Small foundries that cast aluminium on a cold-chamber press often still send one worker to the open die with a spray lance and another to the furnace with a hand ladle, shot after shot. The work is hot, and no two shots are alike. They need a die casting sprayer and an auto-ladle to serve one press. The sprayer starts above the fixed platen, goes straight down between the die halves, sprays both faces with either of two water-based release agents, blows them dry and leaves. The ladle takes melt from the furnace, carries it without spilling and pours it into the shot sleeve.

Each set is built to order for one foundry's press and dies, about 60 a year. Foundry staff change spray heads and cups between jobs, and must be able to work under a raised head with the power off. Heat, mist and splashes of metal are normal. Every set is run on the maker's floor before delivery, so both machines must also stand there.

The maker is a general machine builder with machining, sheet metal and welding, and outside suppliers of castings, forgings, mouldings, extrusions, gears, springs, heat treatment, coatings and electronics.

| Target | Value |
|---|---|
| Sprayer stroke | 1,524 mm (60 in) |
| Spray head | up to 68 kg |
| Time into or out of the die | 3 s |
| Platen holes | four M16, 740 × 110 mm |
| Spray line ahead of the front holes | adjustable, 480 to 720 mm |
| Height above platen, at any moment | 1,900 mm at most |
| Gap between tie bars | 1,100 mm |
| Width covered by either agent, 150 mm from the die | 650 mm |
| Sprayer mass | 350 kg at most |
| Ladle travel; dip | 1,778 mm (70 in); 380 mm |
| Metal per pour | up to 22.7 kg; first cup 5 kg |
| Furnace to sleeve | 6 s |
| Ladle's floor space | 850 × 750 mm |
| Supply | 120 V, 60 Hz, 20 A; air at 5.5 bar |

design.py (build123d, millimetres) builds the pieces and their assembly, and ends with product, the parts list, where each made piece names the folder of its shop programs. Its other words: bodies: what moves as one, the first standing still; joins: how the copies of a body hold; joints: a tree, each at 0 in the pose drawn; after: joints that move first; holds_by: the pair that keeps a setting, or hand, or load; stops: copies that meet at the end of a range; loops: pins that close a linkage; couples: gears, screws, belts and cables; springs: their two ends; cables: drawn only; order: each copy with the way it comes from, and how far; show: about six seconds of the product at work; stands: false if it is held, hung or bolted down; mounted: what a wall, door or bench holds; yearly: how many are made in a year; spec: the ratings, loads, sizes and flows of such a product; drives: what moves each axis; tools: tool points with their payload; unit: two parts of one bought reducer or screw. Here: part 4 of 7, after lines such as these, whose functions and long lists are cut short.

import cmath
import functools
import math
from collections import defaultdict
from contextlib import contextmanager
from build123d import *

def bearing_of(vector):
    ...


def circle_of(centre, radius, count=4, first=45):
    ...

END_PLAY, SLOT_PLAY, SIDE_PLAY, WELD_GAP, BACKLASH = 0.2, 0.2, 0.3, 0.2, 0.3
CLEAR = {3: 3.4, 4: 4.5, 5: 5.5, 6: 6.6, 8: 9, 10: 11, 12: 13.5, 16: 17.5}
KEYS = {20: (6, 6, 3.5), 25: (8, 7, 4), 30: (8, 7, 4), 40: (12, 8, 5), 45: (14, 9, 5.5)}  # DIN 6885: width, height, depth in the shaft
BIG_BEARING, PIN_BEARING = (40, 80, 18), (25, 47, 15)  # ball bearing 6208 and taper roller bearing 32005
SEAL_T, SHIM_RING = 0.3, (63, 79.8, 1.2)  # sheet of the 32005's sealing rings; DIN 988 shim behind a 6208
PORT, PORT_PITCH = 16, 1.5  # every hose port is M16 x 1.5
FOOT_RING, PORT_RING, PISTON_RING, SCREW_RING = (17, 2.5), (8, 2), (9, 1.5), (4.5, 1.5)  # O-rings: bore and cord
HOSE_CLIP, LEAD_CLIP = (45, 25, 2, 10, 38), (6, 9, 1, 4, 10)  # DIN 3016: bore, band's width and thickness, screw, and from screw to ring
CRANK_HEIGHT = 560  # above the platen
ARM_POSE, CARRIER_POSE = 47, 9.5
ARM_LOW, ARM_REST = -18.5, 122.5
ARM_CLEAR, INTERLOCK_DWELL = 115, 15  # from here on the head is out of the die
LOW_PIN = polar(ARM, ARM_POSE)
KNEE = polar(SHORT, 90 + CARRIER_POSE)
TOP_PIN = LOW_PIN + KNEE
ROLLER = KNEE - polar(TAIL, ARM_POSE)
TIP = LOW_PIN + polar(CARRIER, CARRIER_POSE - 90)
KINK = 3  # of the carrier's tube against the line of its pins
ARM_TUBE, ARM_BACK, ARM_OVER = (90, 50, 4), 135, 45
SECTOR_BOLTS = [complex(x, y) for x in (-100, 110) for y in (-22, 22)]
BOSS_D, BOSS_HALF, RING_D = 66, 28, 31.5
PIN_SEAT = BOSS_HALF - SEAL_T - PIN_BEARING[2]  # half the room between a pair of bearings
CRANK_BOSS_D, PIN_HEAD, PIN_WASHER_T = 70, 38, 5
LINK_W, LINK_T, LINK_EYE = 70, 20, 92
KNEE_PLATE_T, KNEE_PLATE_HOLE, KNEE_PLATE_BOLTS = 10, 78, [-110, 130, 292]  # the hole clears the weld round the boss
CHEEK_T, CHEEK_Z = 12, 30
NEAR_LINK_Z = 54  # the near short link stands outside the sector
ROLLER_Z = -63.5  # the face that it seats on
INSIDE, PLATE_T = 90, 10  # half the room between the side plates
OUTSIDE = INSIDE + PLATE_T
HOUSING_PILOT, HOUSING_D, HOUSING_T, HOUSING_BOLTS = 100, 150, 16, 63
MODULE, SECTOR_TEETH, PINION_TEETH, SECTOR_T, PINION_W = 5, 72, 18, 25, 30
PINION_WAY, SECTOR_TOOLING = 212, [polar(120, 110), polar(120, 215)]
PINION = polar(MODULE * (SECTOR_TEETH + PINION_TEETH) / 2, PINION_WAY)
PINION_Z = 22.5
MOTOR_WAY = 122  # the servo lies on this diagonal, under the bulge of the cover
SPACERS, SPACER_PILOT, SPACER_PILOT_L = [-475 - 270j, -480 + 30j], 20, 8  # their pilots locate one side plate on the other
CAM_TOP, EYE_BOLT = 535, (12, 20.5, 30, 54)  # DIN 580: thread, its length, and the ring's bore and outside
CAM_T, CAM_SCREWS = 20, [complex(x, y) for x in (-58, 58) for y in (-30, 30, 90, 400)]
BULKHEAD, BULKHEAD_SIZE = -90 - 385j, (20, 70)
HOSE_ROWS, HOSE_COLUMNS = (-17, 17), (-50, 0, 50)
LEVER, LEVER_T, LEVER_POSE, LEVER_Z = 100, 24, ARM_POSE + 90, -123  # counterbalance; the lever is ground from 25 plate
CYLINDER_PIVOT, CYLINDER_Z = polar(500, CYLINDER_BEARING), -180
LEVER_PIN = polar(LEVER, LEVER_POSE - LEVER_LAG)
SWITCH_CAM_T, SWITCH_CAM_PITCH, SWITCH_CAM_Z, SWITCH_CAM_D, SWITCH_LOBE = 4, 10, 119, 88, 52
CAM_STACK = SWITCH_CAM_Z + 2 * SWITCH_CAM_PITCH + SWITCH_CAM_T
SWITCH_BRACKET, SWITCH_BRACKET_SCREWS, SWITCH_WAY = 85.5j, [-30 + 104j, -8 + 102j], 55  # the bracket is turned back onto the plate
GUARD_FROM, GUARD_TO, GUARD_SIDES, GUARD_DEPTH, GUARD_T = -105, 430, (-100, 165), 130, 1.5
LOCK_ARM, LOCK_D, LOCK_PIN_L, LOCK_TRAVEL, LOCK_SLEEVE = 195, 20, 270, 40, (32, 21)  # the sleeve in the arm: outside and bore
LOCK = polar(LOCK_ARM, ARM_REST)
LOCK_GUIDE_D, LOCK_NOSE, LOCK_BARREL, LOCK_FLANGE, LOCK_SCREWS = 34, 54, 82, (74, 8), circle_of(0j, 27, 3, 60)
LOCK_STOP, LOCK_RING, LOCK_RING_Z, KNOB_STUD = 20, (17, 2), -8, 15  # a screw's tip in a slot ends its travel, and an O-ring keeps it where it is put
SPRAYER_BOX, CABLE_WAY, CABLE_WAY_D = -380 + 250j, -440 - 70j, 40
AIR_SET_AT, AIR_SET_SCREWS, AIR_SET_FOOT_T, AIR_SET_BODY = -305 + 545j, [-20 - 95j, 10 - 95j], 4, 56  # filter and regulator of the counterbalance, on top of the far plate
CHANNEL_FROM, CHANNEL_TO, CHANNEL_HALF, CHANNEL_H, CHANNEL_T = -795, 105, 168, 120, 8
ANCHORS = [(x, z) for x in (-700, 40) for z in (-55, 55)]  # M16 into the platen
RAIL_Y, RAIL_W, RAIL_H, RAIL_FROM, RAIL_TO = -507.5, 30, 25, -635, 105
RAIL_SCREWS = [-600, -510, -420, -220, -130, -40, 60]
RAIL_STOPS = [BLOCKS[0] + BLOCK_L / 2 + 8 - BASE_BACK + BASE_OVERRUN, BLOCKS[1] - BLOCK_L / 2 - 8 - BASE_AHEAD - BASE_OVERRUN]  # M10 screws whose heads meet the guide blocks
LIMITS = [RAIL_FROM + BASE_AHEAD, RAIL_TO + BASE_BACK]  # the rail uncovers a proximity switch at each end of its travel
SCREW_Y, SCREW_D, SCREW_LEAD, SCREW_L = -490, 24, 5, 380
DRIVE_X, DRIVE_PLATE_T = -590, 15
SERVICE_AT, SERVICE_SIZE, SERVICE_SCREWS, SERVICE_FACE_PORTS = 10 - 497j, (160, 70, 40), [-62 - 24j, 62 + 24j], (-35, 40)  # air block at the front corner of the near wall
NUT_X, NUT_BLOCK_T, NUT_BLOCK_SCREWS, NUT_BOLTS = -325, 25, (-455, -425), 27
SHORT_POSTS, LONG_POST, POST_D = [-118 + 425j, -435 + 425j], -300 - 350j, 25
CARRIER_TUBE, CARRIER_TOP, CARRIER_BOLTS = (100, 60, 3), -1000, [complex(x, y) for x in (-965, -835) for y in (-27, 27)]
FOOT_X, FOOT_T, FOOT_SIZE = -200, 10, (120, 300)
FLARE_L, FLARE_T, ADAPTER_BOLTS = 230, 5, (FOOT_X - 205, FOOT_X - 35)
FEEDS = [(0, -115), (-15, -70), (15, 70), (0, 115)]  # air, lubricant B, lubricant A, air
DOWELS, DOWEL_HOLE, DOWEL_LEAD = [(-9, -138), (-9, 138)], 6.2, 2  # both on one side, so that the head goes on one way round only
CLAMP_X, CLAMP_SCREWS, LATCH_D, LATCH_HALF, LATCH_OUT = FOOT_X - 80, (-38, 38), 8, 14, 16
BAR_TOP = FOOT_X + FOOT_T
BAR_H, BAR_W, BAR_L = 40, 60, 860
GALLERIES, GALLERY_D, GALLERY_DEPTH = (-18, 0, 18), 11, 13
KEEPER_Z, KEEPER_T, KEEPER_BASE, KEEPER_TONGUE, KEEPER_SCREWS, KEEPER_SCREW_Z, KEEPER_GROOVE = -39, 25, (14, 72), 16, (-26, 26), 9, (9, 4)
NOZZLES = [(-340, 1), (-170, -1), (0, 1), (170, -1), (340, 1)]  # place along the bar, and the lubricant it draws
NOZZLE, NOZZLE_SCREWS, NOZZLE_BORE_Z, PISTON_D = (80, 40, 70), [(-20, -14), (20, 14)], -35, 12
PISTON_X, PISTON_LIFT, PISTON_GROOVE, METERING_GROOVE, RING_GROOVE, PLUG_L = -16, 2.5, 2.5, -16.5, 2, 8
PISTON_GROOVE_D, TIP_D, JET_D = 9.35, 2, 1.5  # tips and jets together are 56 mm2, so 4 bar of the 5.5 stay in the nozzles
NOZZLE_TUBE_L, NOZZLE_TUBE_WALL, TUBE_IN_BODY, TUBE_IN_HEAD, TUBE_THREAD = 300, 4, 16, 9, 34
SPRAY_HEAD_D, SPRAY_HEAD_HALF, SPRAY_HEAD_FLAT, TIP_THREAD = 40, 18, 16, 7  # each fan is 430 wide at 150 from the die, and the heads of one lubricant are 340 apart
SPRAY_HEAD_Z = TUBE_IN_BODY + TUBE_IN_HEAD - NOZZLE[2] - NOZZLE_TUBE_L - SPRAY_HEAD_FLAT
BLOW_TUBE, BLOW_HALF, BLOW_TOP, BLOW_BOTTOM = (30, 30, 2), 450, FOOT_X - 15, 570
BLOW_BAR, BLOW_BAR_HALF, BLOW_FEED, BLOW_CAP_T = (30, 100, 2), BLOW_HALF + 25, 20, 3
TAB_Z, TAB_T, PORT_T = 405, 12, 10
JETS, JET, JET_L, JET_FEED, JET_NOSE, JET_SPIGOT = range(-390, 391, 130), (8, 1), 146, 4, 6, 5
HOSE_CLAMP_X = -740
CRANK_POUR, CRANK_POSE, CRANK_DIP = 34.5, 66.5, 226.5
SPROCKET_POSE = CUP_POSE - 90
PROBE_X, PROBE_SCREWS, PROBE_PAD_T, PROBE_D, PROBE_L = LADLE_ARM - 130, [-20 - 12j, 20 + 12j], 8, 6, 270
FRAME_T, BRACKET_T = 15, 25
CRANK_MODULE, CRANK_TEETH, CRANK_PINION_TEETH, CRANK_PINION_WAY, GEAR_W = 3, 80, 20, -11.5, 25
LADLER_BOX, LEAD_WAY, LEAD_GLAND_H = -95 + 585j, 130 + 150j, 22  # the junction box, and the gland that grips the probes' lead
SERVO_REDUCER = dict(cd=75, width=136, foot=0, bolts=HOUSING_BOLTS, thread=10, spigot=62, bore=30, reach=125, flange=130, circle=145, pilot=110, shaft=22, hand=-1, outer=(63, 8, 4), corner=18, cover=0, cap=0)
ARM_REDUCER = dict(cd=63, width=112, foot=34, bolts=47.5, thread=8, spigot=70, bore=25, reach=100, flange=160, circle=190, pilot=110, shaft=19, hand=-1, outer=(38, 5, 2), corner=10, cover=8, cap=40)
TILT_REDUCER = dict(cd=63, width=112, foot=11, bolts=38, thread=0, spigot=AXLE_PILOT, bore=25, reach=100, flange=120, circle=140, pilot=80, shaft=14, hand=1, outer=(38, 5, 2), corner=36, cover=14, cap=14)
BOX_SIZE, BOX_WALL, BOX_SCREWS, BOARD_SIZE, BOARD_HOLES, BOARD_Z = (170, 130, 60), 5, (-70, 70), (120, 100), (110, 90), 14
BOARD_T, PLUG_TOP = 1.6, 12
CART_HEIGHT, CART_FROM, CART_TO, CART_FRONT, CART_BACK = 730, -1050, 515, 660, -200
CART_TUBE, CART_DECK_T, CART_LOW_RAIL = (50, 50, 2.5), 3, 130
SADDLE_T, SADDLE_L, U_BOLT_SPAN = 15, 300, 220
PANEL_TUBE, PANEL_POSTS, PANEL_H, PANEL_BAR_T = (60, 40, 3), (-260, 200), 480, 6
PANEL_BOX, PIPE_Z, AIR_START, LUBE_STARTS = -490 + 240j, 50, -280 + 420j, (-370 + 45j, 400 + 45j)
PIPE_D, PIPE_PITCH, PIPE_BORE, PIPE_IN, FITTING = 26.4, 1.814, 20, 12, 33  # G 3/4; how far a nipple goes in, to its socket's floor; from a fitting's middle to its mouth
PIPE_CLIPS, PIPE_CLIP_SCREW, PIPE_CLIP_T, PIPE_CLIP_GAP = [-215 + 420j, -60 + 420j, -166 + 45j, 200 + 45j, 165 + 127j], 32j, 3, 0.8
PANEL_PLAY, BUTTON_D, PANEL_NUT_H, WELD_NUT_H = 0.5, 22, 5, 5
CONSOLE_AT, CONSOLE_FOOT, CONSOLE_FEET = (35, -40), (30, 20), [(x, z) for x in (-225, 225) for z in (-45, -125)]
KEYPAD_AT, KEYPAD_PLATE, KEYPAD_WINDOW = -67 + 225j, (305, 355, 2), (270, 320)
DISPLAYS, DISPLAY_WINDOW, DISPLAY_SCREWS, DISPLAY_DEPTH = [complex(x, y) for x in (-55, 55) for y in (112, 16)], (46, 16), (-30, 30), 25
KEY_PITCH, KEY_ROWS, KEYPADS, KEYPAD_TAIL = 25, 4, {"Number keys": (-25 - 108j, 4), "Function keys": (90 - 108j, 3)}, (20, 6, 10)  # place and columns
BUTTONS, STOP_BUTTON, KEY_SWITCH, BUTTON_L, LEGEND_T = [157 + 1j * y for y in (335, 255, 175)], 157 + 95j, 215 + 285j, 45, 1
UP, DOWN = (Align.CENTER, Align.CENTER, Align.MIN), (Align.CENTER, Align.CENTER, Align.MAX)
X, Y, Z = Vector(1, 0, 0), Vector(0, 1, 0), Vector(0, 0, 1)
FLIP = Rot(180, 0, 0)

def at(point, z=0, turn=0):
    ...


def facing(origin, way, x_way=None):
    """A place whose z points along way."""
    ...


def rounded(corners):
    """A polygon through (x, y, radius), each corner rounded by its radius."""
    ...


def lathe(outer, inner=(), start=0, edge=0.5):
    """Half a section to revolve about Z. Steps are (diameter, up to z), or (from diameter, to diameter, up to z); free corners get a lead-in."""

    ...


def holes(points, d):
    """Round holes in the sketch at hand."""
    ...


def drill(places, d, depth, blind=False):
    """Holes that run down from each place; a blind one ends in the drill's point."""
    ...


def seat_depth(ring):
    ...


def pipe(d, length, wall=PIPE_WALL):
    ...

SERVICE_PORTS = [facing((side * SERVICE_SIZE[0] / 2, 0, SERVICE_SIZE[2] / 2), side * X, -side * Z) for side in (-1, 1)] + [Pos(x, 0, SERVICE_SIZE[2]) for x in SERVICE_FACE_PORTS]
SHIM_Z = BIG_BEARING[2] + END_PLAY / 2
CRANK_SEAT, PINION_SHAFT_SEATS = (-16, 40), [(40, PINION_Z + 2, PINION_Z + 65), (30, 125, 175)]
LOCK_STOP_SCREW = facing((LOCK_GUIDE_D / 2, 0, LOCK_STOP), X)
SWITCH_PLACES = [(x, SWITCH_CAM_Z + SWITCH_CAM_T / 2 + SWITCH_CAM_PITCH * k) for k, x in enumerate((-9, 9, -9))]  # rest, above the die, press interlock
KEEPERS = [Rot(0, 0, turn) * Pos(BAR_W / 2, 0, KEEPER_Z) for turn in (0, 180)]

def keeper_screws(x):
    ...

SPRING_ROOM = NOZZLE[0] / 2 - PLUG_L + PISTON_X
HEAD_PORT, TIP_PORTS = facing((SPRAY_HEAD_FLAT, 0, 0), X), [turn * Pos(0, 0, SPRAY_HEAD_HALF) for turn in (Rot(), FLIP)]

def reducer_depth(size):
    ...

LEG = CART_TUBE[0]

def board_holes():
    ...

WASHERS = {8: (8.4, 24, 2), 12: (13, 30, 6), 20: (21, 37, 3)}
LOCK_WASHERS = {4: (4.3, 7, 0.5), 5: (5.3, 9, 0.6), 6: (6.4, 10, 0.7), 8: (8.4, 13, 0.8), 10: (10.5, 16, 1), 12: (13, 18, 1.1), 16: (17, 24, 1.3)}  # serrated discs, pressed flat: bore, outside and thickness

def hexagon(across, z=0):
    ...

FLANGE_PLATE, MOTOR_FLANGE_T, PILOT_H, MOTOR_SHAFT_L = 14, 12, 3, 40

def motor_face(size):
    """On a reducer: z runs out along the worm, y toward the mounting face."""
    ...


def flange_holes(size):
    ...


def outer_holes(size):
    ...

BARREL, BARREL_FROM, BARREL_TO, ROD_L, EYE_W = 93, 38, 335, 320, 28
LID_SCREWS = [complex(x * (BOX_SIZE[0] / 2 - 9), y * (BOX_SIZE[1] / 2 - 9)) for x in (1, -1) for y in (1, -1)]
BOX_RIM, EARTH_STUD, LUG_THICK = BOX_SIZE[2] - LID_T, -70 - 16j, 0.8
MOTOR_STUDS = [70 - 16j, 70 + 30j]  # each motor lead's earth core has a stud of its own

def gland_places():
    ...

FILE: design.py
def make_stop_collar():
    return pipe(70, LEGEND_T, (70 - BUTTON_D - PANEL_PLAY) / 2)


def make_display():
    with BuildPart() as display:
        Box(72, 30, DISPLAY_DEPTH, align=DOWN)
        with BuildSketch():
            RectangleRounded(*DISPLAY_WINDOW, 1.5)
        extrude(amount=KEYPAD_PLATE[2])
        drill([at(x) for x in DISPLAY_SCREWS], 3, 9)
    return display.part


def make_keypad(name):
    columns = KEYPADS[name][1]
    with BuildPart() as keypad:
        with BuildSketch():
            RectangleRounded(KEY_PITCH * columns + 2, KEY_PITCH * KEY_ROWS + 2, 3)
        extrude(amount=1.2)
        with BuildSketch():
            with GridLocations(KEY_PITCH, KEY_PITCH, columns, KEY_ROWS):
                RectangleRounded(KEY_PITCH - 6, KEY_PITCH - 6, 3)
        extrude(amount=2.4)
        Box(*KEYPAD_TAIL, align=DOWN)
    return keypad.part


def make_console_foot():
    d, high = CONSOLE_FOOT
    with BuildPart() as foot:
        revolve(lathe([(6, 0), (d, d - 6, high)], start=-10), Axis.Z)
    return foot.part


def make_grommet(hole, bore, plate):
    with BuildPart() as grommet:
        revolve(lathe([(hole + 5, -plate), (hole, 0), (hole + 5, 2)], [(bore, 2)], start=-plate - 2), Axis.Z)
    return grommet.part


NIPPLE_L, TAIL_L = 9, 35


def hose_tail(start=0):
    return lathe([(14.3, 12, start + 7 * k) for k in (2, 3, 4, 5)], start=start + 7, edge=0)


def nipple():
    """M16 x 1.5 under a hexagon of 22."""
    with BuildPart() as part:
        revolve(lathe([(PORT, 1)], start=-NIPPLE_L), Axis.Z)
        extrude(hexagon(22), 7)
    return part.part


def swivel():
    """A nipple that turns on a neck: it is screwed home while its filter or gauge stands still."""
    with BuildPart() as part:
        revolve(lathe([(PORT, 1), (PORT - 1, 8)], start=-NIPPLE_L), Axis.Z)
        extrude(hexagon(22), 6)
    return part.part


def make_hose_fitting():
    with BuildPart() as fitting:
        add(nipple())
        revolve(hose_tail(), Axis.Z)
        Cylinder(5, 100, mode=Mode.SUBTRACT)
    return fitting.part


COUPLING_STEM, COUPLING_FROM, COUPLING_L = [(16, 18), (13.5, 22), (16, 32)], 12, 46


def make_coupling_plug():
    with BuildPart() as plug:
        add(nipple())
        revolve(lathe(COUPLING_STEM, start=7, edge=0), Axis.Z)
        Cylinder(5, 100, mode=Mode.SUBTRACT)
    return plug.part


def make_coupling_socket():
    """Pulling its sleeve back frees the plug, so the hose stays with the carrier when the head is changed."""
    with BuildPart() as socket:
        revolve(lathe([(31, 19), (28, 27), (31, 34), (24, COUPLING_L)], start=COUPLING_FROM), Axis.Z)
        extrude(hexagon(24, COUPLING_L - 5), 12)
        revolve(hose_tail(COUPLING_L), Axis.Z)
        revolve(lathe(COUPLING_STEM, start=7, edge=0), Axis.Z, mode=Mode.SUBTRACT)
        Cylinder(5, 200, mode=Mode.SUBTRACT)
    return socket.part


def tail_at(place):
    with BuildPart() as tail:
        revolve(hose_tail(-7), Axis.Z)
    return place * tail.part

# Pipework: each part's inlet lies at its origin, and the flow goes in along +Z.
THROUGH, TO_SIDE, TO_OTHER_SIDE = Pos(0, 0, 2 * FITTING), facing((0, FITTING, FITTING), Y), facing((0, -FITTING, FITTING), -Y)
BY_THE_BRANCH = Pos(0, 0, FITTING) * Rot(-90, 0, 0) * Pos(0, 0, -FITTING)
FITTINGS = {"Pipe elbow": [FLIP, TO_SIDE], "Pipe tee": [FLIP, THROUGH, TO_SIDE], "Pipe cross": [FLIP, THROUGH, TO_SIDE, TO_OTHER_SIDE]}
BOSS_AF, IN_LINE = 32, Pos(0, 0, 70)


def pipe_ports(mouths, depth):
    drill(mouths, PIPE_D, PIPE_IN)
    drill(mouths, PIPE_BORE, depth)


def make_pipe_nipple(length):
    return pipe(PIPE_D, length, (PIPE_D - PIPE_BORE) / 2)


def make_pipe_fitting(name):
    with BuildPart() as fitting:
        with Locations((0, 0, FITTING)):
            Box(34, 34, 34)
        fillet(fitting.edges(), 8)
        with Locations(FITTINGS[name]):
            Cylinder(16, FITTING, align=DOWN)
            Cylinder(19.5, 8, align=DOWN)
        drill(FITTINGS[name], PIPE_D, PIPE_IN)
        drill(FITTINGS[name], PIPE_BORE, FITTING - 8)
        with Locations((0, 0, FITTING)):
            Box(PIPE_BORE + 1, PIPE_BORE + 1, PIPE_BORE + 1, mode=Mode.SUBTRACT)
    return fitting.part


def make_pipe_barb():
    with BuildPart() as barb:
        revolve(lathe([(PIPE_D, 1)], start=-PIPE_IN), Axis.Z)
        extrude(hexagon(30), 7)
        revolve(hose_tail(), Axis.Z)
        Cylinder(5, 100, mode=Mode.SUBTRACT)
    return barb.part


def make_pipe_clip():
    """Its ring lies round X. One leg's foot lies on the panel's bar, and the screw draws the other down onto it."""
    reach, toe, stack = PIPE_Z - PANEL_BAR_T, PIPE_CLIP_SCREW.imag + 10, 2 * PIPE_CLIP_T + PIPE_CLIP_GAP
    legs = lambda half, low: rounded([(-half, 0), (-half, low), (toe, low), (toe, low + 2 * half), (half, low + 2 * half), (half, 0)])
    with BuildPart() as clip:
        with BuildSketch(Plane.YZ):
            Circle(PIPE_D / 2 + PIPE_CLIP_T)
            add(legs(stack / 2, -reach))
            add(legs(PIPE_CLIP_GAP / 2, PIPE_CLIP_T - reach), mode=Mode.SUBTRACT)
            Circle(PIPE_D / 2, mode=Mode.SUBTRACT)
        extrude(amount=10, both=True)
        drill([at(PIPE_CLIP_SCREW, stack - reach)], CLEAR[6], stack)
    return clip.part


def make_ball_valve():
    long = IN_LINE.position.Z
    with BuildPart() as valve:
        extrude(hexagon(BOSS_AF), long)
        revolve(lathe([(30, 40, 22), (40, long - 22), (40, 30, long - 16)], start=16, edge=0), Axis.Z)
        with Locations(facing((0, 12, long / 2), Y, -Z)):
            Cylinder(7, 26, align=UP)
            with Locations((45, 0, 26)):
                Box(110, 16, 4, align=UP)
        pipe_ports([FLIP, IN_LINE], long / 2)
    return valve.part


def make_check_valve():
    with BuildPart() as valve:
        extrude(hexagon(BOSS_AF), IN_LINE.position.Z)
        add(tail_at(IN_LINE))
        pipe_ports([FLIP], 50)
        Cylinder(5, 300, mode=Mode.SUBTRACT)
    return valve.part


VALVE_SIZES = {"Spray valve": (46, 42, 52), "Blow valve": (78, 58, 62), "Lube valve": (46, 42, 44)}  # across the body, across the coil, and the coil's height
VALVE_NECK, VALVE_HALF, BONNET_T = 16, 22, 8


def valve_outlet(name):
    """The air valves let out at the back, the lubricant valves straight on."""
    across = VALVE_SIZES[name][0]
    return Pos(0, 0, 2 * VALVE_NECK + across - 8) if name == "Lube valve" else facing((0, -VALVE_HALF, VALVE_NECK + across / 2), -Y)


def coil_socket(name):
    across, coil, high = VALVE_SIZES[name]
    return facing((-coil / 2 - 24, VALVE_HALF + BONNET_T + high / 2, VALVE_NECK + across / 2), -X, Y)


def make_solenoid_valve(name):
    across, coil, high = VALVE_SIZES[name]
    middle, outlet = VALVE_NECK + across / 2, valve_outlet(name)
    upright = facing((0, 0, middle), Y, X)
    with BuildPart() as valve:
        extrude(hexagon(BOSS_AF), outlet.position.Z)
        with Locations(upright):
            Cylinder(across / 2, 2 * VALVE_HALF)
        with BuildSketch(Plane(upright).offset(VALVE_HALF)):
            RectangleRounded(across + 4, across + 4, 8)  # bonnet
        extrude(amount=BONNET_T)
        top = VALVE_HALF + BONNET_T
        with Locations(upright * Pos(0, 0, top)):
            Cylinder(coil / 2, high, align=UP)
            Cylinder(8, high + 6, align=UP)
            with GridLocations(across - 7, across - 7, 2, 2):
                Cylinder(3.5, 4, align=UP)
        with Locations(coil_socket(name)):
            Box(26, 26, 30, align=DOWN)
        add(tail_at(outlet))
        pipe_ports([FLIP], middle)
        drill([outlet * Pos(0, 0, TAIL_L - 7)], 10, TAIL_L - 5 + (outlet.position - upright.position).length)
    return valve.part


def make_pressure_regulator():
    """Its gauge lies in its knob."""
    long = IN_LINE.position.Z
    with BuildPart() as bonnet:
        revolve(lathe([(40, 50, -12), (50, 20), (76, 32), (70, 36, 72), (22, 80), (48, 104)], [(0, 101), (40, 104)], start=-24, edge=1), Axis.Z)
    with BuildPart() as regulator:
        extrude(hexagon(BOSS_AF), long)
        add(facing((0, 0, long / 2), Y) * bonnet.part)
        pipe_ports([FLIP, IN_LINE], long / 2)
    return regulator.part


REGULATOR_INLET, REGULATOR_OUTLET = facing((-AIR_SET_BODY / 2, 0, 0), -X, Z), facing((AIR_SET_BODY / 2 + 14, -12, 0), -Y)
FILTER_D, FILTER_NECK = 60, 9
FILTER_INLET = facing((0, -12, FILTER_NECK + FILTER_D + 12), -Y)


def make_balance_regulator():
    """Its T-handle sets the counterbalance to the head's weight, 4 bar at most."""
    half = AIR_SET_BODY / 2
    with BuildPart() as regulator:
        Box(AIR_SET_BODY, 44, AIR_SET_BODY)
        fillet(regulator.edges().filter_by(Axis.Y), 8)
        with BuildSketch(Plane.XY.offset(half)):
            add(rounded([(-32, -107, 6), (22, -107, 6), (22, 10, 3), (-22, 10, 3)]))
            holes(AIR_SET_SCREWS, CLEAR[6])
        extrude(amount=AIR_SET_FOOT_T)
        with Locations(facing((0, 22, 0), Y)):
            Cone(half - 2, 11, 36, align=UP)  # bonnet
            Cylinder(5, 72, align=UP)
        with Locations(facing((0, 92, 0), X)):
            Cylinder(4, 56)
        with Locations((half + 10, 0, 0)):
            Box(30, 24, 22)
        add(tail_at(REGULATOR_OUTLET))
        drill([REGULATOR_INLET], PORT, NIPPLE_L + 3)
    return regulator.part


def make_air_filter():
    """z runs out of the regulator's inlet; the bowl hangs toward -Y."""
    with BuildPart() as body:
        revolve(lathe([(FILTER_D - 20, FILTER_D - 6, -62), (FILTER_D - 6, -22), (FILTER_D, 50), (FILTER_D, FILTER_D - 24, 68)], start=-72, edge=1), Axis.Z)
    with BuildPart() as air_filter:
        add(facing((0, 0, FILTER_NECK + FILTER_D / 2), Y) * body.part)
        add(swivel())
        with Locations((0, 0, 7)):
            Box(22, 24, FILTER_NECK + FILTER_D + 16, align=UP)
        add(tail_at(FILTER_INLET))
    return air_filter.part


def make_pressure_gauge():
    with BuildPart() as gauge:
        add(swivel())
        revolve(lathe([(50, 28), (53, 35)], [(0, 32), (46, 35)], start=7, edge=0.8), Axis.Z)
    return gauge.part


def make_bleed_cock():
    """It lets the air out of the line to the counterbalance."""
    with BuildPart() as cock:
        add(nipple())
        extrude(hexagon(24, 7), 40)
        revolve(lathe([(14, 47), (20, 70)], start=40, edge=1), Axis.Z)  # silencer
        with Locations(facing((0, 10, 27), Y, X)):
            Cylinder(6, 16, align=UP)
            with Locations((14, 0, 16)):
                Box(48, 12, 5, align=UP)
    return cock.part


def make_eye_bolt():
    d, length, bore, outside = EYE_BOLT
    with BuildPart() as bolt:
        revolve(lathe([(d, 0), (bore, 4), (bore, bore - 10, 10)], start=-length), Axis.Z)
        with Locations(facing((0, 0, outside / 2 + 1), Y)):
            Torus((bore + outside) / 4, (outside - bore) / 4)
    return bolt.part


LOCKOUT_SIZE = (68, 270, 52)
LOCKOUT_INLET = facing((LOCKOUT_SIZE[0] / 2, 70, -LOCKOUT_SIZE[2] / 2), X)


def make_lockout_valve():
    """Its outlet lies at the origin; the foundry's air comes in at the back."""
    deep, high, wide = LOCKOUT_SIZE
    with BuildPart() as valve:
        with Locations((0, high / 2 - 40, 0)):
            Box(*LOCKOUT_SIZE, align=DOWN)
        fillet(valve.edges().filter_by(Axis.X), 10)
        with Locations(facing((0, high - 40, -wide / 2), Y, X)):
            Cylinder(9, 14, align=UP)
            with Locations((0, 0, 14)):
                Box(deep - 8, wide - 8, 16, align=UP)  # slide handle
        add(tail_at(LOCKOUT_INLET))
        pipe_ports([Pos()], wide / 2)
    return valve.part


def clip_ring(size):
    """The middle of a clip's ring; its z runs along what the clip holds."""
    return facing((0, size[4], size[0] / 2 + size[2]), X)


def make_p_clip(size):
    bore, wide, thick, screw, reach = size
    with BuildPart() as clip:
        with Locations((0, -wide / 2, 0)):
            Box(wide, reach + wide / 2, thick, align=(Align.CENTER, Align.MIN, Align.MIN))
        with Locations(clip_ring(size)):
            Cylinder(bore / 2 + thick, wide)
            Cylinder(bore / 2, wide, mode=Mode.SUBTRACT)
        drill([Pos(0, 0, thick)], CLEAR[screw], thick)
    return clip.part


def make_toggle_clamp():
    """x runs down to the U-bolt's bow, z off the flare plate."""
    bow = BAR_TOP - KEEPER_Z - KEEPER_GROOVE[1] + LATCH_D / 2 - CLAMP_X
    with BuildPart() as clamp:
        with BuildSketch():
            RectangleRounded(40, 92, 5)
            holes([1j * y for y in CLAMP_SCREWS], CLEAR[5])
        extrude(amount=3)
        Box(34, 2 * LATCH_HALF + 12, 28, align=UP)
        with Locations(Pos(-45, 0, 30) * Rot(0, 8, 0)):
            Box(110, 18, 9)  # lever
        with BuildLine(Plane.XY.offset(LATCH_OUT)) as path:
            FilletPolyline((0, LATCH_HALF), (bow, LATCH_HALF), (bow, -LATCH_HALF), (0, -LATCH_HALF), radius=5)
        with BuildSketch(Plane((0, LATCH_HALF, LATCH_OUT), z_dir=X)):
            Circle(LATCH_D / 2)
        sweep(path=path.line)
    return clamp.part


def make_screw_plug(d, length):
    with BuildPart() as plug:
        revolve(lathe([(d, 0), (d + 5, 3)], start=-length), Axis.Z)
        extrude(hexagon(6, -2), 6, mode=Mode.SUBTRACT)
    return plug.part


def make_ball_knob():
    with BuildPart() as knob:
        with Locations((0, 0, 17)):
            Sphere(20)
        split(bisect_by=Plane.XY)
        revolve(lathe([(10, 1)], start=-KNOB_STUD), Axis.Z)
    return knob.part


def make_nozzle_spring():
    return pipe(10, SPRING_ROOM, 1)


def make_spray_tip():
    """The fan lies along the V in its nose, on Y; the cap clamps the ball that the nose stands on."""
    nose = 29
    with BuildPart() as tip:
        revolve(lathe([(10, 1)], start=-TIP_THREAD), Axis.Z)
        extrude(hexagon(17), 6)
        revolve(lathe([(21, 15), (21, 16, 18), (10, nose)], start=6), Axis.Z)
        drill([Pos(0, 0, -TIP_THREAD) * FLIP], 5, nose + TIP_THREAD - 7, blind=True)
        drill([Pos(0, 0, nose)], TIP_D, 10)
        with BuildSketch(Plane.XZ):
            Polygon((0, nose - 3.5), (1.8, nose + 1), (-1.8, nose + 1), align=None)
        extrude(amount=6, both=True, mode=Mode.SUBTRACT)
    return tip.part


HOLDER, PROBE_PLACES = (70, 70, 28), [(y, 15) for y in (-24, 0, 24)]


def make_probe_holder():
    with BuildPart() as holder:
        Box(*HOLDER, align=UP)
        drill([at(p, HOLDER[2]) for p in PROBE_SCREWS], CLEAR[6], HOLDER[2])
        drill([facing((HOLDER[0] / 2, y, z), X) for y, z in PROBE_PLACES], 6, HOLDER[0])
        drill([Pos(0, y, HOLDER[2]) for y, _ in PROBE_PLACES], 5, HOLDER[2] - PROBE_PLACES[0][1])
    return holder.part


# ---------------------------------------------------------------- Putting it together
PLACES, BODIES, JOINS, ORDER, FASTENERS = defaultdict(list), defaultdict(list), [], [], {}


class Fitter:
    """Places the pieces of one machine in its frame, and notes body, joins and order as it goes."""

    def __init__(self, frame, body):
        self.frame, self.body, self.steps = frame, body, ORDER

    def point(self, place):
        return list((self.frame * place).position)

    def vector(self, way):
        return list((self.frame * Pos(way)).position - self.frame.position)

    def copy(self, name, place, body=None):
        PLACES[name].append(self.frame * place)
        BODIES[body or self.body].append(f"{name}-{len(PLACES[name])}")
        return BODIES[body or self.body][-1]

    def step(self, copies, way):
        """way: the move or moves that take them out again, or a word for what is threaded in place."""
        if isinstance(way, str):
            self.steps.append({"put": copies, "in_place": way})
        elif isinstance(way, list):
            self.steps.append({"put": copies, "path": [self.vector(move) for move in way]})
        else:
            self.steps.append({"put": copies, "from": self.vector(way.normalized()), "travel": round(way.length, 1)})

    def put(self, name, *places, way=100, to=(), by="weld", body=None):
        """A number for way is a distance along the piece's own z."""
        copies = []
        for place in places:
            copies.append(self.copy(name, place, body))
            self.step(copies[-1:], place.z_axis.direction * way if isinstance(way, (int, float)) else way)
            JOINS.extend([copies[-1], other, by] for other in ([to] if isinstance(to, str) else to))
        return copies[0] if len(copies) == 1 else copies

    def unit(self, way, *parts):
        """The parts of one bought unit: name, place and body of each."""
        copies = [self.copy(*part) for part in parts]
        self.step(copies, way)
        return copies

    @contextmanager
    def group(self, name, way, body=None):
        outer, self.steps, self.body = (self.steps, self.body), [], body or self.body
        yield
        inner, (self.steps, self.body) = self.steps, outer
        self.steps.append({"group": name, "steps": inner})
        self.step(["@" + name], way)

    def screws(self, kind, d, length, places, way=None, **more):
        name = f"{kind} M{d}x{length}"
        FASTENERS[name] = (kind, d, length)
        return self.put(name, *places, way=way or length + 15, **more)

    def locked_screws(self, kind, d, length, places, way=None):
        """A screw that clamps less than its diameter hardly stretches, so it gets a lock washer."""
        self.put(f"Lock washer M{d}", *places, way=way or length + 15)
        self.screws(kind, d, length, [place * Pos(0, 0, LOCK_WASHERS[d][2]) for place in places], way)

    def cover_screws(self, places):
        self.put("Washer M8", *places)
        self.screws("Button screw", 8, 16, [place * Pos(0, 0, WASHERS[8][2]) for place in places])

    def cover_posts(self, name, places):
        self.screws("Set screw", 10, 25, [place * Pos(0, 0, 15) for place in places])
        self.put(name, *places)

    def o_rings(self, ring, places, way=20):
        self.put("O-ring {:g}x{:g}".format(*ring), *places, way=way)

    def bearing(self, size, place, way, housing, inner_body):
        name = {BIG_BEARING: "6208", PIN_BEARING: "32005"}[size]
        outer, inner = self.unit(way, (name + " outer ring", place), (name + " inner ring", place, inner_body))
        JOINS.append([outer, housing, "press"])
        return inner

    def circlip(self, d, shaft, place, way=30):
        body = next(body for body in BODIES if shaft in BODIES[body])
        return self.put(f"Circlip {d}", place, way=way, to=shaft, by="snap", body=body)

    def key(self, d, length, shaft, middle, way=30, kind="Key"):
        width, high, depth = KEYS[d]
        return self.put(f"{kind} {width}x{high}x{length}", shaft * facing((d / 2 - depth, 0, middle), X, Z), way=way)

    def reducer(self, name, size, place, way, worm_body, wheel_body):
        return self.unit(way, (name, place), (name + " worm", place * motor_face(size), worm_body), (name + " wheel", place * Rot(0, 0, size["key"]), wheel_body))

    def junction_box(self, place, motor_studs=()):
        self.put("Junction box", place)
        self.locked_screws("Cap screw", 6, 12, [place * Pos(x, 0, BOX_WALL) for x in BOX_SCREWS], 80)
        self.put("Conduit gland", *[place * p for p in gland_places()], way=25)
        self.put("Terminal board", place * Pos(0, 0, BOARD_Z))
        self.screws("Cap screw", 3, 8, [place * at(p, BOARD_Z + BOARD_T) for p in board_holes()], 60)
        self.put("Earth lug", *[place * at(p, BOARD_Z) for p in (EARTH_STUD, *motor_studs)])
        self.locked_screws("Cap screw", 4, 8, [place * at(p, BOARD_Z + LUG_THICK) for p in (EARTH_STUD, *motor_studs)], 60)
        self.put("Box lid", place * Pos(0, 0, BOX_RIM))
        self.screws("Cap screw", 4, 16, [place * at(p, BOX_SIZE[2]) for p in LID_SCREWS])

    def clamp_pipe(self, name, place, d, span):
        """Two U-bolts round the pipe at place; the saddle lies on its +z side."""
        for y in (-span / 2, span / 2):
            self.put(name, place * Pos(0, y, 0), way=-250)
            self.put("Nut M12", *[place * Pos(side * (d / 2 + 6), y, d / 2 + SADDLE_T) for side in (1, -1)], way=20)


def front(points, z):
    return [at(p, z) for p in points]


def behind(points, z):
    return [at(p, z) * FLIP for p in points]


def fit_cart(f):
    floor, top = -CRANK_HEIGHT - CART_HEIGHT, -CRANK_HEIGHT - CART_DECK_T
    xs, zs = (CART_FROM + LEG / 2, CART_TO - LEG / 2), (CART_BACK + LEG / 2, CART_FRONT - LEG / 2)
    legs = {(x, z): f.put("Cart leg", facing((x, floor, z), Y, X)) for x in xs for z in zs}
    for y in (floor + CART_LOW_RAIL + LEG / 2, top - LEG / 2):
        rails = [f.put("Cart rail", facing((xs[0] + LEG / 2, y, z), X, Y), way=Y * 700, to=[legs[x, z] for x in xs]) for z in zs]
        ends = [f.put("Cart cross rail", Pos(x, y, zs[0] + LEG / 2), way=Y * 700, to=[legs[x, z] for z in zs]) for x in xs]
    bearers = f.put("Cart bearer", *[Pos(x, top - 10, 0) for x, _ in ANCHORS[::2]], way=Y * 100, to=rails)
    deck = f.put("Cart deck", facing((0, top, 0), Y, X), to=rails + ends + bearers)
    f.put("Drape", facing((0, -CRANK_HEIGHT, 0), Y, X), way=CART_HEIGHT, to=deck, by="rests")


HEAD = at(TIP, 0, CARRIER_POSE - 90 - KINK)
BAR = HEAD * facing((BAR_TOP, 0, 0), -X, Y)
BASE_DRIVE = facing((DRIVE_X, SCREW_Y, 0), -X, Z)
BASE_MOTOR = BASE_DRIVE * Pos(0, 0, DRIVE_PLATE_T)
HOUSING_FACE = OUTSIDE + HOUSING_T
SERVO_BOX = at(PINION, HOUSING_FACE, MOTOR_WAY - 90)
PINION_POSE = PINION_WAY + 180 + 180 / PINION_TEETH + (PINION_WAY - ARM_POSE) * SECTOR_TEETH / PINION_TEETH
CYLINDER_WAY = bearing_of(LEVER_PIN - CYLINDER_PIVOT)
CRANK_PINION_POSE = CRANK_PINION_WAY + 180 + 180 / CRANK_PINION_TEETH + (CRANK_PINION_WAY - CRANK_POSE) * CRANK_TEETH / CRANK_PINION_TEETH
SERVO_REDUCER["key"], ARM_REDUCER["key"], TILT_REDUCER["key"] = PINION_POSE - MOTOR_WAY + 90, 180 - CRANK_PINION_POSE, 180 - SPROCKET_POSE
TURNED = Rot(0, 180, 0)
SPRAYER_JUNCTION, LADLER_JUNCTION, PANEL_JUNCTION = at(SPRAYER_BOX, -OUTSIDE) * TURNED, at(LADLER_BOX, -FRAME_T) * TURNED, at(PANEL_BOX, PANEL_BAR_T, 180)
SWITCH_TURN = Rot(0, 0, SWITCH_WAY)
CAM_SWITCHES = [SWITCH_TURN * facing((x, SWITCH_BRACKET.imag + 4, z), Y, X) for x, z in SWITCH_PLACES]
AIR_SET = at(AIR_SET_AT, -OUTSIDE - AIR_SET_BODY / 2 - AIR_SET_FOOT_T)
AIR_FILTER = AIR_SET * REGULATOR_INLET
SERVICE_BLOCK = at(SERVICE_AT, CHANNEL_HALF)
SERVICE_OUTLET, SERVICE_COCK, SERVICE_GAUGE, SERVICE_INLET = [SERVICE_BLOCK * port for port in SERVICE_PORTS]
LOCK_PLACE = at(LOCK, -OUTSIDE) * FLIP
LIMIT_SWITCHES = [Pos(x, RAIL_Y, -CHANNEL_HALF) * FLIP for x in LIMITS]
BULKHEAD_PORTS = {side: [facing((BULKHEAD.real + side * BULKHEAD_SIZE[0] / 2, BULKHEAD.imag + y, z), side * X) for z in HOSE_COLUMNS for y in HOSE_ROWS] for side in (1, -1)}
HOSE_CLIPS = [HEAD * Pos(HOSE_CLAMP_X, 0, 0) * turn * Pos(0, 0, CHEEK_Z) for turn in (Rot(), TURNED)]
FOOT_PORTS = [BAR * Pos(*p, FOOT_T) for p in FEEDS]
BLOW_PORTS = [BAR * Pos(0, side * BLOW_HALF, BAR_TOP - BLOW_TOP + PORT_T) for side in (-1, 1)]


def pin_bearings(f, boss, point, inner_body):
    f.bearing(PIN_BEARING, at(point, -PIN_SEAT) * FLIP, -Z * 60, boss, inner_body)
    f.put("Pin sleeve", at(point, -PIN_SEAT), body=inner_body)
    f.bearing(PIN_BEARING, at(point, PIN_SEAT), Z * 60, boss, inner_body)


def seal_ring(f, point, side, body, way=20):
    """It goes in next to the spacer that shuts it in."""
    f.put("Seal ring", at(point) * (Rot() if side > 0 else FLIP) * Pos(0, 0, BOSS_HALF - SEAL_T), way=way, body=body)


def link_pin(f, name, point, z):
    f.put(name, at(point, z), way=160)
    f.put("Pin washer", at(point, -CHEEK_Z - CHEEK_T) * FLIP, way=40)
    f.put("Locknut M16", at(point, -CHEEK_Z - CHEEK_T - PIN_WASHER_T) * FLIP, way=40)


def housed_bearing(f, name, place, inner_body):
    with f.group(name, place.z_axis.direction * 150):
        housing = f.put("Bearing housing", place)
        f.put("Shim ring", place * Pos(0, 0, SHIM_Z), way=-50)
        return f.bearing(BIG_BEARING, place, place.z_axis.direction * -50, housing, inner_body)


def fit_sprayer_linkage(f):
    along = at(0j, 0, ARM_POSE)
    shaft = f.put("Crankshaft", along)
    with f.group("far short link", Z * 250, "short links"):
        link = f.put("Short link", at(0j, -CHEEK_Z - CHEEK_T, 90 + CARRIER_POSE))
        f.put("Bush 45", at(0j, -CHEEK_Z), to=link, by="press")
    f.put("Pin spacer", at(KNEE, -CHEEK_Z), body="short links")
    seal_ring(f, KNEE, -1, "short links", -20)
    f.key(45, 56, along, 12)
    with f.group("control arm", Z * 250):
        arm = f.put("Control arm", along)
        f.put("Crank boss", along, to=arm)
        f.put("Lock sleeve", along * Pos(LOCK_ARM, 0, 0), to=arm)
        pin_bearings(f, f.put("Pin boss", at(LOW_PIN), to=arm), LOW_PIN, "carrier")
        f.put("Sector gear", along * Pos(0, 0, ARM_TUBE[1] / 2))
        f.locked_screws("Cap screw", 12, 25, [along * p for p in behind(SECTOR_BOLTS, ARM_TUBE[1] / 2 - ARM_TUBE[2])], 90)
    with f.group("main link", Z * 250, "main link"):
        link = f.put("Main link", at(KNEE, -LINK_T / 2, ARM_POSE))
        f.put("Roller post", at(ROLLER, -LINK_T / 2) * FLIP, to=link)
        for point, inner_body in ((KNEE, "short links"), (TOP_PIN, "carrier")):
            pin_bearings(f, f.put("Pin boss", at(point), to=link), point, inner_body)
        f.put("Cam follower", at(ROLLER, ROLLER_Z) * FLIP)
        knee, face = at(KNEE, 0, ARM_POSE), LINK_T / 2 + KNEE_PLATE_T
        f.put("Knee plate", knee * Pos(0, 0, LINK_T / 2), knee * FLIP * Pos(0, 0, LINK_T / 2))
        f.screws("Cap screw", 10, 55, [knee * p for p in front(KNEE_PLATE_BOLTS, face)])
        f.put("Locknut M10", *[knee * p for p in behind(KNEE_PLATE_BOLTS, -face)], way=40)
    seal_ring(f, KNEE, 1, "short links")
    f.put("Knee sleeve", at(KNEE, BOSS_HALF), body="short links")
    with f.group("near short link", Z * 150, "short links"):
        link = f.put("Short link", at(0j, NEAR_LINK_Z, 90 + CARRIER_POSE))
        f.put("Bush 45", at(0j, NEAR_LINK_Z) * FLIP, to=link, by="press")
    f.body = "short links"
    link_pin(f, "Knee pin", KNEE, NEAR_LINK_Z + CHEEK_T)
    f.put("Crank sleeve", at(0j, NEAR_LINK_Z + CHEEK_T + END_PLAY), body="control arm")
    return shaft


def fit_rail(f, place):
    f.put("Rail", place)
    f.screws("Cap screw", 10, 25, [place * Pos(x, 0, -PLATE_T) * FLIP for x in RAIL_SCREWS])
    f.screws("Cap screw", 10, 16, [place * Pos(x, 0, RAIL_W) for x in RAIL_STOPS])


def tie_plate(f, placed, side):
    """The screws that hold a side plate on spacers, bulkhead and nut block."""
    f.put("Washer M12", *placed(SPACERS, side * OUTSIDE), way=20)
    f.screws("Cap screw", 12, 30, placed(SPACERS, side * (OUTSIDE + WASHERS[12][2])))
    f.screws("Cap screw", 8, 25, placed([BULKHEAD + 1j * y for y in HOSE_ROWS], side * OUTSIDE))
    f.screws("Cap screw", 10, 25, placed([complex(NUT_X, y) for y in NUT_BLOCK_SCREWS], side * OUTSIDE))


def fit_sprayer_frame(f):
    f.put("Far side plate", Pos(0, 0, -OUTSIDE))
    f.put("Plate grommet", at(CABLE_WAY, -INSIDE), way=20)
    fit_rail(f, Pos(0, RAIL_Y, -OUTSIDE) * FLIP)
    f.put("Slotted plate", Pos(ROLLER.real, 0, -INSIDE))
    f.screws("Cap screw", 10, 25, behind([ROLLER.real + p for p in CAM_SCREWS], -OUTSIDE))
    f.put("Eye bolt", facing((ROLLER.real, CAM_TOP, CAM_T / 2 - INSIDE), Y, X), way=40)
    f.put("Frame spacer", *front(SPACERS, -INSIDE))
    f.put("Hose bulkhead", at(BULKHEAD))
    f.put("Hose fitting", *BULKHEAD_PORTS[1], *BULKHEAD_PORTS[-1], way=40)
    f.put("Nut block", facing((NUT_X - NUT_BLOCK_T / 2, SCREW_Y, 0), X, -Z), way=Z * 100)
    tie_plate(f, behind, -1)
    f.put("Cylinder post", at(CYLINDER_PIVOT, -OUTSIDE) * FLIP)
    f.locked_screws("Cap screw", 16, 30, front([CYLINDER_PIVOT], -INSIDE))
    rings = defaultdict(list)
    for point, body in ((0j, "control arm"), (PINION, "pinion")):
        rings[body].append(housed_bearing(f, f"far {body} bearing", at(point, -INSIDE) * FLIP, body))
        f.screws("Button screw", 10, 25, behind(circle_of(point, HOUSING_BOLTS), -HOUSING_FACE))
    turned = at(PINION, 0, PINION_POSE)
    with f.group("pinion shaft", Z * 150, "pinion"):
        shafts = {"pinion": f.put("Pinion shaft", turned)}
        f.key(40, 63, turned, sum(PINION_SHAFT_SEATS[0][1:]) / 2)
        f.put("Pinion", turned * Pos(0, 0, PINION_Z), way=200)
        f.key(30, 50, turned, 150)
    with f.group("sprayer linkage", Z * 400, "control arm"):
        shafts["control arm"] = fit_sprayer_linkage(f)
    with f.group("near side", Z * 300):
        f.put("Near side plate", Pos(0, 0, INSIDE))
        f.put("Plate grommet", at(CABLE_WAY, OUTSIDE), way=20)
        fit_rail(f, Pos(0, RAIL_Y, OUTSIDE))
        rings["pinion"].append(housed_bearing(f, "near pinion bearing", at(PINION, INSIDE, MOTOR_WAY), "pinion"))
        f.reducer("Stroke reducer", SERVO_REDUCER, SERVO_BOX, Z * 100, "servo rotor", "pinion")
        f.screws("Cap screw", 10, 40, behind(circle_of(PINION, HOUSING_BOLTS, first=MOTOR_WAY + 45), INSIDE))
    tie_plate(f, front, 1)
    rings["control arm"].append(housed_bearing(f, "near control arm bearing", at(0j, INSIDE), "control arm"))
    f.screws("Button screw", 10, 25, front(circle_of(0j, HOUSING_BOLTS), HOUSING_FACE))
    JOINS.extend([ring, shafts[body], "press"] for body in rings for ring in rings[body])


def fit_sprayer_drive(f):
    face = SERVO_BOX * motor_face(SERVO_REDUCER)
    f.unit(face.z_axis.direction * 80, ("Servo motor", face), ("Servo rotor", face, "servo rotor"))
    f.screws("Cap screw", 8, 25, [face * at(p, MOTOR_FLANGE_T) for p in flange_holes(SERVO_REDUCER)], 290)
    guard = at(PINION, HOUSING_FACE + reducer_depth(SERVO_REDUCER) + GUARD_T, MOTOR_WAY)
    f.put("Motor guard", guard, way=160)
    f.locked_screws("Button screw", 8, 16, [guard * at(p) for p in outer_holes(SERVO_REDUCER)])
    f.body = "control arm"
    f.put("Cam sleeve", at(0j, INSIDE + BIG_BEARING[2]))
    for (x, z), name, angle in zip(SWITCH_PLACES, ("Switch cam", "Switch cam", "Interlock cam"), (ARM_REST, ARM_POSE, ARM_CLEAR)):
        f.put(name, at(0j, z - SWITCH_CAM_T / 2, SWITCH_WAY + bearing_of(complex(x, SWITCH_LOBE)) + ARM_POSE - angle))
        f.put("Cam spacer" if z + SWITCH_CAM_T < CAM_STACK else "Cam clamp", at(0j, z + SWITCH_CAM_T / 2))
    f.locked_screws("Cap screw", 10, 25, front([0j], CAM_STACK + 6))
    lever = at(0j, 0, LEVER_POSE)
    f.put("Lever sleeve", at(0j, LEVER_Z), way=-100)
    f.key(40, LEVER_T, lever, LEVER_Z - LEVER_T / 2, 20, "Square key")
    with f.group("balance lever", -Z * 100):
        f.put("Lever stud", at(LEVER_PIN, LEVER_Z - LEVER_T) * FLIP, to=f.put("Balance lever", lever * Pos(0, 0, LEVER_Z - LEVER_T)), by="press")
    f.circlip(40, "Crankshaft-1", at(0j, LEVER_Z - LEVER_T) * FLIP)
    f.unit(-Z * 100, ("Cylinder barrel", at(CYLINDER_PIVOT, CYLINDER_Z, CYLINDER_WAY), "barrel"), ("Cylinder rod", at(LEVER_PIN, CYLINDER_Z, CYLINDER_WAY), "piston rod"))
    f.circlip(25, "Lever stud-1", at(LEVER_PIN, CYLINDER_Z - EYE_W / 2 - END_PLAY) * FLIP)
    f.body = "frame"
    f.circlip(25, "Cylinder post-1", at(CYLINDER_PIVOT, CYLINDER_Z - EYE_W / 2 - END_PLAY) * FLIP)
    with f.group("air set", -Z * 100):
        f.put("Balance regulator", AIR_SET)
        f.put("Air filter", AIR_FILTER, way=30)
    f.locked_screws("Cap screw", 6, 12, behind([AIR_SET_AT + p for p in AIR_SET_SCREWS], -OUTSIDE - AIR_SET_FOOT_T), 70)
    f.put("Switch bracket", SWITCH_TURN * at(SWITCH_BRACKET, OUTSIDE))
    f.locked_screws("Cap screw", 6, 12, [SWITCH_TURN * p for p in front(SWITCH_BRACKET_SCREWS, OUTSIDE + 4)], 70)
    f.put("Proximity switch", *CAM_SWITCHES, way=60)
    f.junction_box(SPRAYER_JUNCTION, MOTOR_STUDS)
    with f.group("parking lock", -Z * 100):
        f.put("Lock guide", LOCK_PLACE)
        with f.group("lock pin", Z * (LOCK_PIN_L + 10), "lock pin"):  # from the nose, so that the O-ring passes no hole
            f.put("Lock pin", LOCK_PLACE)
            f.o_rings(LOCK_RING, [LOCK_PLACE * Pos(0, 0, LOCK_RING_Z + 2.65 / 2)], -60)
        f.screws("Cap screw", 5, 10, [LOCK_PLACE * LOCK_STOP_SCREW])
    f.screws("Cap screw", 8, 16, [LOCK_PLACE * at(p, LOCK_FLANGE[1]) for p in LOCK_SCREWS], 100)
    for name, points in (("Short cover post", SHORT_POSTS), ("Long cover post", [LONG_POST])):
        f.cover_posts(name, front(points, OUTSIDE) + behind(points, -OUTSIDE))

def fit_spray_head(f):
    down = BAR.z_axis.direction * -1
    bar = f.put("Manifold bar", BAR)
    keepers = [f.put("Latch keeper", BAR * place, way=(BAR * place).x_axis.direction * 40) for place in KEEPERS]
    f.screws("Cap screw", 8, 30, [BAR * keeper * place for keeper in KEEPERS for place in keeper_screws(KEEPER_BASE[0])])
    f.put("Gallery plug", *[BAR * facing((x, side * BAR_L / 2, -GALLERY_DEPTH), side * Y) for x in GALLERIES for side in (1, -1)], way=30)
    f.put("Dowel 6x16", *[BAR * Pos(*p, -7) for p in DOWELS], to=bar, by="press")
    f.o_rings(FOOT_RING, [BAR * Pos(*p, -seat_depth(FOOT_RING) / 2) for p in FEEDS])
    for k, (y, side) in enumerate(NOZZLES):
        nozzle = BAR * Pos(0, y, -BAR_H) * Rot(0, 0, 90 - 90 * side)
        bore = lambda x, way: nozzle * facing((x, 0, NOZZLE_BORE_Z), way)
        with f.group(f"nozzle {k + 1}", down * 100):
            f.put("Nozzle body", nozzle)
            with f.group(f"nozzle piston {k + 1}", nozzle.x_axis.direction * -60):
                f.put("Nozzle piston", bore(PISTON_X, X))
                f.o_rings(PISTON_RING, [bore(PISTON_X + PISTON_GROOVE + RING_GROOVE / 2, X)], 30)
            f.put("Nozzle spring", bore(PISTON_X, -X), way=50)
            f.put("Nozzle plug", bore(-NOZZLE[0] / 2, -X), way=30)
            with f.group(f"metering screw {k + 1}", nozzle.x_axis.direction * 40):
                f.put("Metering screw", bore(NOZZLE[0] / 2, X))
                f.o_rings(SCREW_RING, [bore(NOZZLE[0] / 2 + METERING_GROOVE + RING_GROOVE / 2, -X)])
            f.o_rings(PORT_RING, [nozzle * Pos(x, 0, -seat_depth(PORT_RING) / 2) for x in GALLERIES[1:]])
        f.screws("Cap screw", 5, 80, [nozzle * Pos(*p, -NOZZLE[2]) * FLIP for p in NOZZLE_SCREWS])
        head = nozzle * facing((0, 0, SPRAY_HEAD_Z), X, Z)
        with f.group(f"nozzle tube {k + 1}", down * 40):
            f.put("Nozzle tube", nozzle * Pos(0, 0, TUBE_IN_BODY - NOZZLE[2]) * FLIP)
            f.put("Tube nut", nozzle * Pos(0, 0, -NOZZLE[2]) * FLIP, head * HEAD_PORT, way=-40)
        f.put("Spray head", head, way=down * 40)
        f.put("Spray tip", *[head * port for port in TIP_PORTS], way=20)
    with f.group("blow-off frame", down * 400):
        middle = BAR * facing((0, 0, BAR_TOP - BLOW_BOTTOM), Y, -Z)
        tube = f.put("Blow bar", middle)
        f.put("Blow cap", *[middle * end * Pos(0, 0, BLOW_BAR_HALF) for end in (Rot(), FLIP)], to=tube)
        for y in JETS:
            across = BAR * facing((-JET_L / 2, y, BAR_TOP - BLOW_BOTTOM), X, Y)
            f.put("Blow jet", across * FLIP, across * Pos(0, 0, JET_L), way=20, to=f.put("Blow tube", across, way=130, to=tube, by="solder"), by="solder")
        for side, port in zip((-1, 1), BLOW_PORTS):
            upright = f.put("Blow upright", BAR * facing((0, side * BLOW_HALF, BAR_TOP - BLOW_TOP), -Z, side * Y), way=-100, to=tube)
            f.put("Blow inlet", port * Pos(0, 0, -PORT_T), to=upright)
            f.put("Blow tab", BAR * at(1j * side * TAB_Z, -BAR_H - TAB_T, 90 * side), way=BAR.y_axis.direction * -60 * side, to=upright)
    for port in BLOW_PORTS:
        f.unit(down * -60, ("Coupling plug", port), ("Coupling socket", port))
    f.screws("Cap screw", 8, 25, [BAR * Pos(0, y, -BAR_H - TAB_T) * FLIP for y in (TAB_Z, -TAB_Z)])
    return keepers


def fit_carrier(f):
    tube = f.put("Carrier tube", HEAD)
    f.put("Tube sleeve", *[HEAD * p for p in front(CARRIER_BOLTS + [HOSE_CLAMP_X], -CHEEK_Z)], to=tube)
    f.put("Adapter sleeve", *[HEAD * facing((x, -CARRIER_TUBE[0] / 2, 0), Y) for x in ADAPTER_BOLTS], way=120, to=tube)
    flares = [BAR * facing((side * CARRIER_TUBE[0] / 2, 0, FOOT_T), side * X, -Z) for side in (1, -1)]
    with f.group("flared adapter", BAR.z_axis.direction * -260):
        f.put("Flare plate", *flares, to=f.put("Carrier foot", BAR))
        f.put("Hose fitting", *FOOT_PORTS, way=40)
    f.screws("Cap screw", 10, 130, [flares[0] * Pos(x - FOOT_X, 0, FLARE_T) for x in ADAPTER_BOLTS])
    f.put("Locknut M10", *[flares[1] * Pos(x - FOOT_X, 0, FLARE_T) for x in ADAPTER_BOLTS], way=40)
    for z, way in ((CHEEK_Z, 100), (-CHEEK_Z - CHEEK_T, -100)):
        f.put("Carrier cheek", at(LOW_PIN, z, CARRIER_POSE - 90), way=way)
    f.screws("Cap screw", 10, 100, [HEAD * p for p in front(CARRIER_BOLTS, CHEEK_Z + CHEEK_T)])
    f.put("Locknut M10", *[HEAD * p for p in behind(CARRIER_BOLTS, -CHEEK_Z - CHEEK_T)], way=40)
    f.put("Hose clip", *HOSE_CLIPS)
    f.screws("Cap screw", 10, 80, [HOSE_CLIPS[0] * Pos(0, 0, HOSE_CLIP[2])])
    f.put("Locknut M10", HOSE_CLIPS[1] * Pos(0, 0, HOSE_CLIP[2]), way=40)
    with f.group("spray head", BAR.z_axis.direction * -150):
        keepers = fit_spray_head(f)
    for flare, keeper in zip(flares, keepers):
        clamp = flare * Pos(CLAMP_X - FOOT_X, 0, FLARE_T)
        f.put("Toggle clamp", clamp, way=[clamp.x_axis.direction * 6, clamp.z_axis.direction * 100], to=keeper, by="clamp")
        f.locked_screws("Button screw", 5, 8, [clamp * Pos(0, y, 3) for y in CLAMP_SCREWS], 50)
